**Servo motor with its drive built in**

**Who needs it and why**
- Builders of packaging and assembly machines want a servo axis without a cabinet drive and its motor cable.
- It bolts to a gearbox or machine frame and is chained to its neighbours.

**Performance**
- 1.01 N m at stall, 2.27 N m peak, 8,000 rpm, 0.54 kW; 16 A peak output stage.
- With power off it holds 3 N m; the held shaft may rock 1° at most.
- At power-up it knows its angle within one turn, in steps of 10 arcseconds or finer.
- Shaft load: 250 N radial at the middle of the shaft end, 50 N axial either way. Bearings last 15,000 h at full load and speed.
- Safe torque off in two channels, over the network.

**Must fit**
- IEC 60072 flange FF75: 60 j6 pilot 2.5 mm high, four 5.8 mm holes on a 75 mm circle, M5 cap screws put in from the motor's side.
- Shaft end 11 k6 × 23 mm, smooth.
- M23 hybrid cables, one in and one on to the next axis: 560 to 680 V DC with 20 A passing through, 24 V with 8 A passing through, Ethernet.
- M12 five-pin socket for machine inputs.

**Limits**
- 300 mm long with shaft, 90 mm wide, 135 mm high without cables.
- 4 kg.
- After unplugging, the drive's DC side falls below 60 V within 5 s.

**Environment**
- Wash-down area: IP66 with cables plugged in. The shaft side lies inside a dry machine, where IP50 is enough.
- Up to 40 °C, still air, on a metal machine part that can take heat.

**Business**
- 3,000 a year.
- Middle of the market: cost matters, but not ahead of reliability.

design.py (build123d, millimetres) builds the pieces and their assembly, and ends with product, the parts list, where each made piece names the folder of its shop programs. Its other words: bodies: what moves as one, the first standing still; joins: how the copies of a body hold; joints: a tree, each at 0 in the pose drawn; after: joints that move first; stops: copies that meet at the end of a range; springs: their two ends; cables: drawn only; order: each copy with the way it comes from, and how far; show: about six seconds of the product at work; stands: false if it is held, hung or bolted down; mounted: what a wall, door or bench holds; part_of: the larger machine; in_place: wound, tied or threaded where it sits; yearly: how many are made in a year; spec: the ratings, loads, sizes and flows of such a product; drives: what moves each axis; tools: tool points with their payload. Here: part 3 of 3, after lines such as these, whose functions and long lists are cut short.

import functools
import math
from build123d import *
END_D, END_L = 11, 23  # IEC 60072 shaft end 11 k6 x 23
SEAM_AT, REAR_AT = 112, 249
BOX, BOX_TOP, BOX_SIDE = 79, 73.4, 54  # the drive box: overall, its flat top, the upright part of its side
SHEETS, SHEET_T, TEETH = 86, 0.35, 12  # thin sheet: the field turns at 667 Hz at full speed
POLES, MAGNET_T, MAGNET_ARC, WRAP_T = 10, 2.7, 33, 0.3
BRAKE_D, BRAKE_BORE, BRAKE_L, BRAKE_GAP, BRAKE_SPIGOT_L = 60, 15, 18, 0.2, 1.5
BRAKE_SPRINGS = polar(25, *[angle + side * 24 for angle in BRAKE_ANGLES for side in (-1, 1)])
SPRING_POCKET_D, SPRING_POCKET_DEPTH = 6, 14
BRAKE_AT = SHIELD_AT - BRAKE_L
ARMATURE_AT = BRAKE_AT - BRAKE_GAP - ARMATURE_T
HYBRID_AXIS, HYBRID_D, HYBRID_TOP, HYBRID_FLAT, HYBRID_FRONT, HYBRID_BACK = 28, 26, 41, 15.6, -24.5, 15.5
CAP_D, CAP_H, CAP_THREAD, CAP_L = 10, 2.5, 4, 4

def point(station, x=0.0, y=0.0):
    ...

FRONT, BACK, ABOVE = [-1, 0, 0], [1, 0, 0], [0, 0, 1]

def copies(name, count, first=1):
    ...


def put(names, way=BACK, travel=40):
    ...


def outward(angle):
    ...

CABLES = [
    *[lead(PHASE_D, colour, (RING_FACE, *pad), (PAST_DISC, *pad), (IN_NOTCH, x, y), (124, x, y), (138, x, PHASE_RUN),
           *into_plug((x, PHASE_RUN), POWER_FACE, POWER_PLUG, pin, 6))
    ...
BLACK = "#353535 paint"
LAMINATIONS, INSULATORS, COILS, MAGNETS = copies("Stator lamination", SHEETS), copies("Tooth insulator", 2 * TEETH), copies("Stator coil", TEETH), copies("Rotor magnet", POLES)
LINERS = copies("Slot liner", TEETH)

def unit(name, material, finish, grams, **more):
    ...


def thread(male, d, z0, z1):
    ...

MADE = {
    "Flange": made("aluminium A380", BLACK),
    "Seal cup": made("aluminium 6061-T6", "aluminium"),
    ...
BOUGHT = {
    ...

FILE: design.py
    "Light pipe": unit("panel light pipe 3 x 28.5, head 4", "PC", "clear", 0.25),
    "Earth terminal": unit("crimp ring terminal DIN 46234 4-2.5, M4, 2.5 mm2", "copper, tinned", "tin", 0.7),
    "Hybrid bush": unit("nylon cable bush with collar, for a 17 hole, 5 long", "PA6", "white plastic", 0.2),
    "M12 bush": unit("nylon cable bush with collar, for a 9 hole, 5 long", "PA6", "white plastic", 0.1),
    "Hybrid base": unit("M23 hybrid connector flange base, 26 square", "zinc", "nickel", 24),
    "Input connector": unit("M23 hybrid angled connector, pins, 850 V 28 A with Ethernet", "zinc", "nickel", 135),
    "Output connector": unit("M23 hybrid angled connector, sockets and coupling sleeve, 850 V 28 A with Ethernet", "zinc", "nickel", 155),
    "M12 connector": unit("M12 A flange connector, 5 pins, 20 square, 60 V 4 A", "brass", "nickel", 16),
    "Cap": unit("slotted sealing screw M4 x 4, head 10, black", "aluminium", BLACK, 0.6, threads=[thread(True, CAP_THREAD, 0, -CAP_L)]),
}

SOLDERED = {
    "Wiring ring-1": COILS,
    "Power board-1": ["Power module-1", "Link capacitor-1", "Motor socket-1", "Bus socket-1", "Bus fuse-1", *copies("Bleeder resistor", 8), "Long header-1"],
    "Supply board-1": ["Header socket-1", "Short header-1", *copies("Pair socket", 2), "Feed socket-1"],
    "Control board-1": ["Header socket-2", *copies("Signal socket", 4)],
}
PLUGGED = [(kind, k + 1) for kind, count in (("Motor", 1), ("Bus", 1), ("Pair", 2), ("Feed", 1), ("Signal", 4)) for k in range(count)]


def board_group(name, under):
    """A board with the bought pieces that are soldered to it; under is the one on its front side."""
    board_copy = f"{name}-1"
    return {"group": name, "steps": [{"put": [board_copy]}, put(under, FRONT, 10), put([c for c in SOLDERED[board_copy] if c != under], BACK, 10)]}


product = {
    "name": "Servo motor with integrated drive, 75 mm bolt circle",
    "yearly": 3000,
    "pieces": {**{name: {"folder": name.lower().replace(" ", "_"), **piece} for name, piece in MADE.items()}, **BOUGHT},
    "bodies": {
        "frame": ["Flange-1"],
        "rotor": ["Shaft-1", "Rotor core-1", *MAGNETS, "Rotor wrap-1", "Front bearing inner-1", "Front circlip-1", "Rear bearing inner-1",
                  "Key-1", "Brake hub-1", "Hub circlip-1", "Friction disc-1", "Encoder shaft-1", "Encoder screw-1"],
        # The friction disc also slides on the hub's spline, by half the brake's gap
        "armature": ["Armature-1"],
    },
    "joins": [
        ["Seal cup-1", "Flange-1", "press"],
        ["Dowel-1", "Rear shield-1", "press"],
        *[[sheet, "Motor housing-1", "press"] for sheet in LAMINATIONS],  # shrunk in
        *[[a, b, "glue"] for a, b in zip(LAMINATIONS, LAMINATIONS[1:])],  # bonding varnish
        *[[COILS[k % TEETH], insulator_copy, "tie"] for k, insulator_copy in enumerate(INSULATORS)],  # wound over them
        *[["Stator potting-1", other, "glue"] for other in ("Motor housing-1", "Thermistor-1", *COILS, *LINERS)],
        ["Lead seal-1", "Rear shield-1", "glue"],
        *[[c, "Shaft-1", "press"] for c in ("Rotor core-1", "Front bearing inner-1", "Rear bearing inner-1")],
        *[[c, other, "glue"] for c in MAGNETS for other in ("Rotor core-1", "Rotor wrap-1")],
        ["Brake coil-1", "Brake body-1", "glue"],
        *[[clip, seat, "snap"] for clip, seat in (("Front circlip-1", "Shaft-1"), ("Hub circlip-1", "Shaft-1"), ("Bore circlip-1", "Rear shield-1"))],
        *[[c, board_copy, "solder"] for board_copy, parts in SOLDERED.items() for c in parts],
        *[[f"{kind} plug-{k}", f"{kind} socket-{k}", "press"] for kind, k in PLUGGED],  # held by their contacts and a latch
        *[[c, "Rear cover-1", "glue"] for c in copies("Light pipe", 3)],  # silicone, which seals them
        *[[c, "Drive housing-1", "glue"] for c in copies("Connector screw", 12)],  # thread sealant: their holes go through the roof
        # Each elbow is sold on its base, in a sealed swivel, and is swung aside to reach the screws
        ["Input connector-1", "Hybrid base-1", "press"],
        ["Output connector-1", "Hybrid base-2", "press"],
    ],
    "joints": [
        {"name": "shaft", "type": "hinge", "on": "frame", "moves": "rotor", "at": point(0), "axis": BACK, "after": {"brake release": BRAKE_GAP}},
        {"name": "brake release", "type": "slide", "on": "frame", "moves": "armature", "at": point(ARMATURE_AT), "axis": BACK, "range": [0, BRAKE_GAP]},
    ],
    "stops": [
        {"joint": "brake release", "at": 0, "between": ["Armature-1", "Friction disc-1"]},
        {"joint": "brake release", "at": BRAKE_GAP, "between": ["Armature-1", "Brake body-1"]},
    ],
    "springs": [{"copy": c, "from": ["frame", point(BRAKE_AT + SPRING_POCKET_DEPTH, *p)], "to": ["armature", point(BRAKE_AT - BRAKE_GAP, *p)]}
                for c, p in zip(copies("Brake spring", 6), BRAKE_SPRINGS)],
    # 0.49 N m/A: 2.05 A rms at stall, 4.6 A rms (6.5 A crest) at the peak; 8000 rpm at 240 V rms between the leads
    "drives": [{"joint": "shaft", "by": ["Stator coil-1", "Rotor magnet-1"], "rated": 1.01, "peak": 2.27, "speed": 48000, "brake": True}],
    "tools": [{"on": "Shaft-1", "at": point(-END_L / 2), "payload_kg": 25}],  # it carries no payload: this is the radial load at the middle of the shaft end
    # DC bus, 560 to 680 V 20 A, from the supply module: two 2.5 mm2 links run from the input connector's contacts straight to the output connector's.
    #   The drive's branch (1 A, 4 A peak), 1 mm2, is spliced to them in the input connector, goes to the bus plug and has its fuse on the power board. The two earth pigtails share a screw that holds nothing else.
    #   A bleeder, two parallel strings of four resistors, empties the link capacitor in 3 s; its current is the gate drivers' standby feed while there is no control power.
    # Control power, 24 V 8 A: a 0.75 mm2 pair links the connectors likewise; the drive's branch (1 A, 2.5 A as the brake opens), 0.34 mm2, goes to the supply board, where it is fused and clamped.
    # Supply board: 5 V 1 A for control board and encoder; 15 V 66 mA, isolated, for the gate drivers and the measuring side.
    #   Ten optocouplers cross its barrier. On the bus side a small processor measures two phase currents, bus voltage and module temperature, and sends them over one of them.
    # Stop: over Ethernet, or by a two-pole button on inputs 2 and 3. Two processors, each through a watchdog of its own, hold one torque-off channel each;
    #   either channel alone turns the gates off and lets the brake fall in.
    # Motor: power module (16 A peak), motor plug, three 0.5 mm2 leads, wiring ring. Thermistor: one double-sleeved pair straight to the supply board.
    #   The controller folds the current back as the winding nears 140 C, the module 95 C or the air round the boards 85 C.
    # Brake, 24 V: 2 A for 0.1 s to open, then pulsed down to 0.6 A; the supply board's upper and lower switch and diode, two leads. Encoder, 5 V: the control board's RS-485 port, one cable.
    # Ethernet: one cable from each hybrid connector's four shielded contacts to the control board's switch. Inputs, 24 V: M12 connector, one ribbon.
    # The leads are threaded through shield and ports with bare contacts, which then go into their plugs; the links' go up into the output connector, whose lid is then shut.
    # A pair or a bundle is drawn as one cable
    "cables": CABLES,
    "order": [
        {"group": "rotor", "steps": [
            {"put": ["Shaft-1"]},
            put("Rotor core-1", BACK, 110),
            *[put(c, outward(k * 360 / POLES + MAGNET_ARC / 2), 10) for k, c in enumerate(MAGNETS)],
            {"put": ["Rotor wrap-1"], "in_place": "wound"},
            put(["Front bearing inner-1", "Front bearing outer-1"], FRONT, 45),
            put("Front circlip-1", FRONT),
            put("Key-1", outward(0), 10),
            put("Brake hub-1", BACK, 65),
            put("Hub circlip-1", BACK, 55)]},
        {"group": "stator", "steps": [
            {"put": LAMINATIONS[:1]},
            *[put(c, BACK, 5) for c in LAMINATIONS[1:]],
            put(LINERS, BACK, 40),
            put(INSULATORS[:TEETH], FRONT, 20),
            put(INSULATORS[TEETH:], BACK, 20),
            {"put": COILS, "in_place": "wound"},
            put("Thermistor-1", BACK, 20),
            put("Wiring ring-1", BACK, 10)]},
        {"group": "wound housing", "steps": [{"put": ["Motor housing-1"]}, put("@stator", BACK, 95), {"put": ["Stator potting-1"], "in_place": "poured"}]},
        {"group": "brake", "steps": [
            {"put": ["Brake body-1"]},
            put("Brake coil-1", FRONT, 20),
            put(copies("Brake spring", 6), FRONT, 15),
            put("Armature-1", FRONT, 15),
            put(copies("Brake sleeve", 3), FRONT, 15),
            put("Friction disc-1", FRONT, 15),
            put("Brake plate-1", FRONT, 15),
            put(copies("Brake plate screw", 3), FRONT, 20),
            put("Rear shield-1", BACK, 10),
            put(copies("Brake screw", 3), BACK, 25),
            put("Dowel-1", BACK, 10),
            put("Shield O-ring-1", FRONT),
            put("Spigot O-ring-2", BACK, 10)]},
        board_group("Power board", "Power module-1"),
        board_group("Supply board", "Header socket-1"),
        board_group("Control board", "Header socket-2"),

        {"group": "cover", "steps": [{"put": ["Rear cover-1"]}, put(copies("Light pipe", 3), BACK, 35), put("Cover O-ring-1", FRONT, 30)]},
        {"group": "spreader", "steps": [{"put": ["Heat spreader-1"]}, put(copies("Standoff screw", 4), FRONT, 15), put(copies("Short standoff", 4), BACK, 10), put("Thermal pad-1", BACK, 20)]},
        *[{"group": f"tie {k}", "steps": [{"put": [f"Tie screw-{k}"]}, put(f"Sealing washer-{k}", FRONT, 125)]} for k in (1, 2, 3, 4)],
        {"put": ["Flange-1"]},
        put("Seal cup-1", BACK, 25),
        put("Spigot O-ring-1", BACK, 10),
        put("@rotor", BACK, 45),
        put("Bearing plate-1", BACK, 120),
        put(copies("Bearing plate screw", 3), BACK, 15),
        put("@wound housing", BACK, 130),
        put("@brake", BACK, 60),  # with its coil powered, so that the disc is free to find the hub's teeth
        {"put": ["Lead seal-1"], "in_place": "poured"},
        put(["Rear bearing inner-1", "Rear bearing outer-1"], BACK, 30),
        put("Wave spring-1", BACK, 20),
        put("Bore circlip-1", BACK, 20),
        put(["Encoder case-1", "Encoder shaft-1"], BACK, 15),
        put("Encoder screw-1", BACK, 20),
        put(copies("Tether screw", 2), BACK, 30),
        put("Drive housing-1", BACK, 35),
        *[put(f"@tie {k}", BACK, 250) for k in (1, 2, 3, 4)],
        put(copies("Shield screw", 2), BACK, 140),
        put("@spreader", BACK, 110),  # on thermal paste
        put(copies("Spreader screw", 6), BACK, 115),
        put("@Power board", BACK, 105),
        put(copies("Module screw", 2), BACK, 110),
        put(copies("Long standoff", 4), BACK, 100),
        put(copies("Hybrid bush", 2), ABOVE, 10),
        put(copies("Hybrid O-ring", 2), ABOVE, 10),
        put(copies("Hybrid base", 2), ABOVE, 10),
        put(copies("Connector screw", 8), ABOVE, 20),
        put(["Input connector-1", "Output connector-1"], ABOVE, 15),
        put(["Motor plug-1", "Bus plug-1"], BACK, 95),
        *[put(c, BACK, 75) for c in copies("Earth terminal", 2)],
        put("Earth washer-1", BACK, 75),
        put("Earth screw-1", BACK, 80),
        put("Heat barrier-1", BACK, 65),
        put(copies("Short standoff", 4, 5), BACK, 70),
        put("@Supply board", BACK, 60),
        put(copies("Middle standoff", 4), BACK, 60),
        put([*copies("Pair plug", 2), "Feed plug-1"], BACK, 55),
        put("@Control board", BACK, 40),
        put(copies("Board nut", 4), BACK, 40),
        put("M12 bush-1", ABOVE, 10),
        put("M12 O-ring-1", ABOVE, 10),
        put("M12 connector-1", ABOVE, 10),
        put(copies("Connector screw", 4, 9), ABOVE, 25),
        put(copies("Signal plug", 4), BACK, 35),
        put("@cover", BACK, 35),
        put(copies("Cover screw", 4), BACK, 15),
        put("Cap O-ring-1", ABOVE, 10),
        put("Cap-1", ABOVE, 10),
    ],
    "show": [
        {"move": {"brake release": BRAKE_GAP}, "seconds": 0.4},
        {"move": {"shaft": 720}, "seconds": 2},
        {"move": {"shaft": 630}, "seconds": 0.8},
        {"move": {"shaft": 540}, "seconds": 0.8},
        {"move": {"shaft": 0}, "seconds": 1.6},
        {"move": {"brake release": 0}, "seconds": 0.4},
    ],
    "stands": False,
    "mounted": ["Flange-1"],
    "part_of": "machine axis",
    "spec": {
        "size": [REAR_AT + END_L, BOX, BOX + HYBRID_AXIS + 13.7],
        "grams": 3300,
        "mates": [["Flange-1", "PCD 75"]],
        "volts": 680, "watts": 540, "ip": 66,  # IP66 with the cables plugged in and the flange on a sealed machine; the bare shaft's gap seal gives IP50, and lead seal and rear bearing shut the drive off from it
        "loads": [{"on": "Shaft-1", "newtons": 250, "way": [0, 0, -1], "at": point(-END_L / 2)}, {"joint": "shaft", "newton_metres": 3}],
    },
}
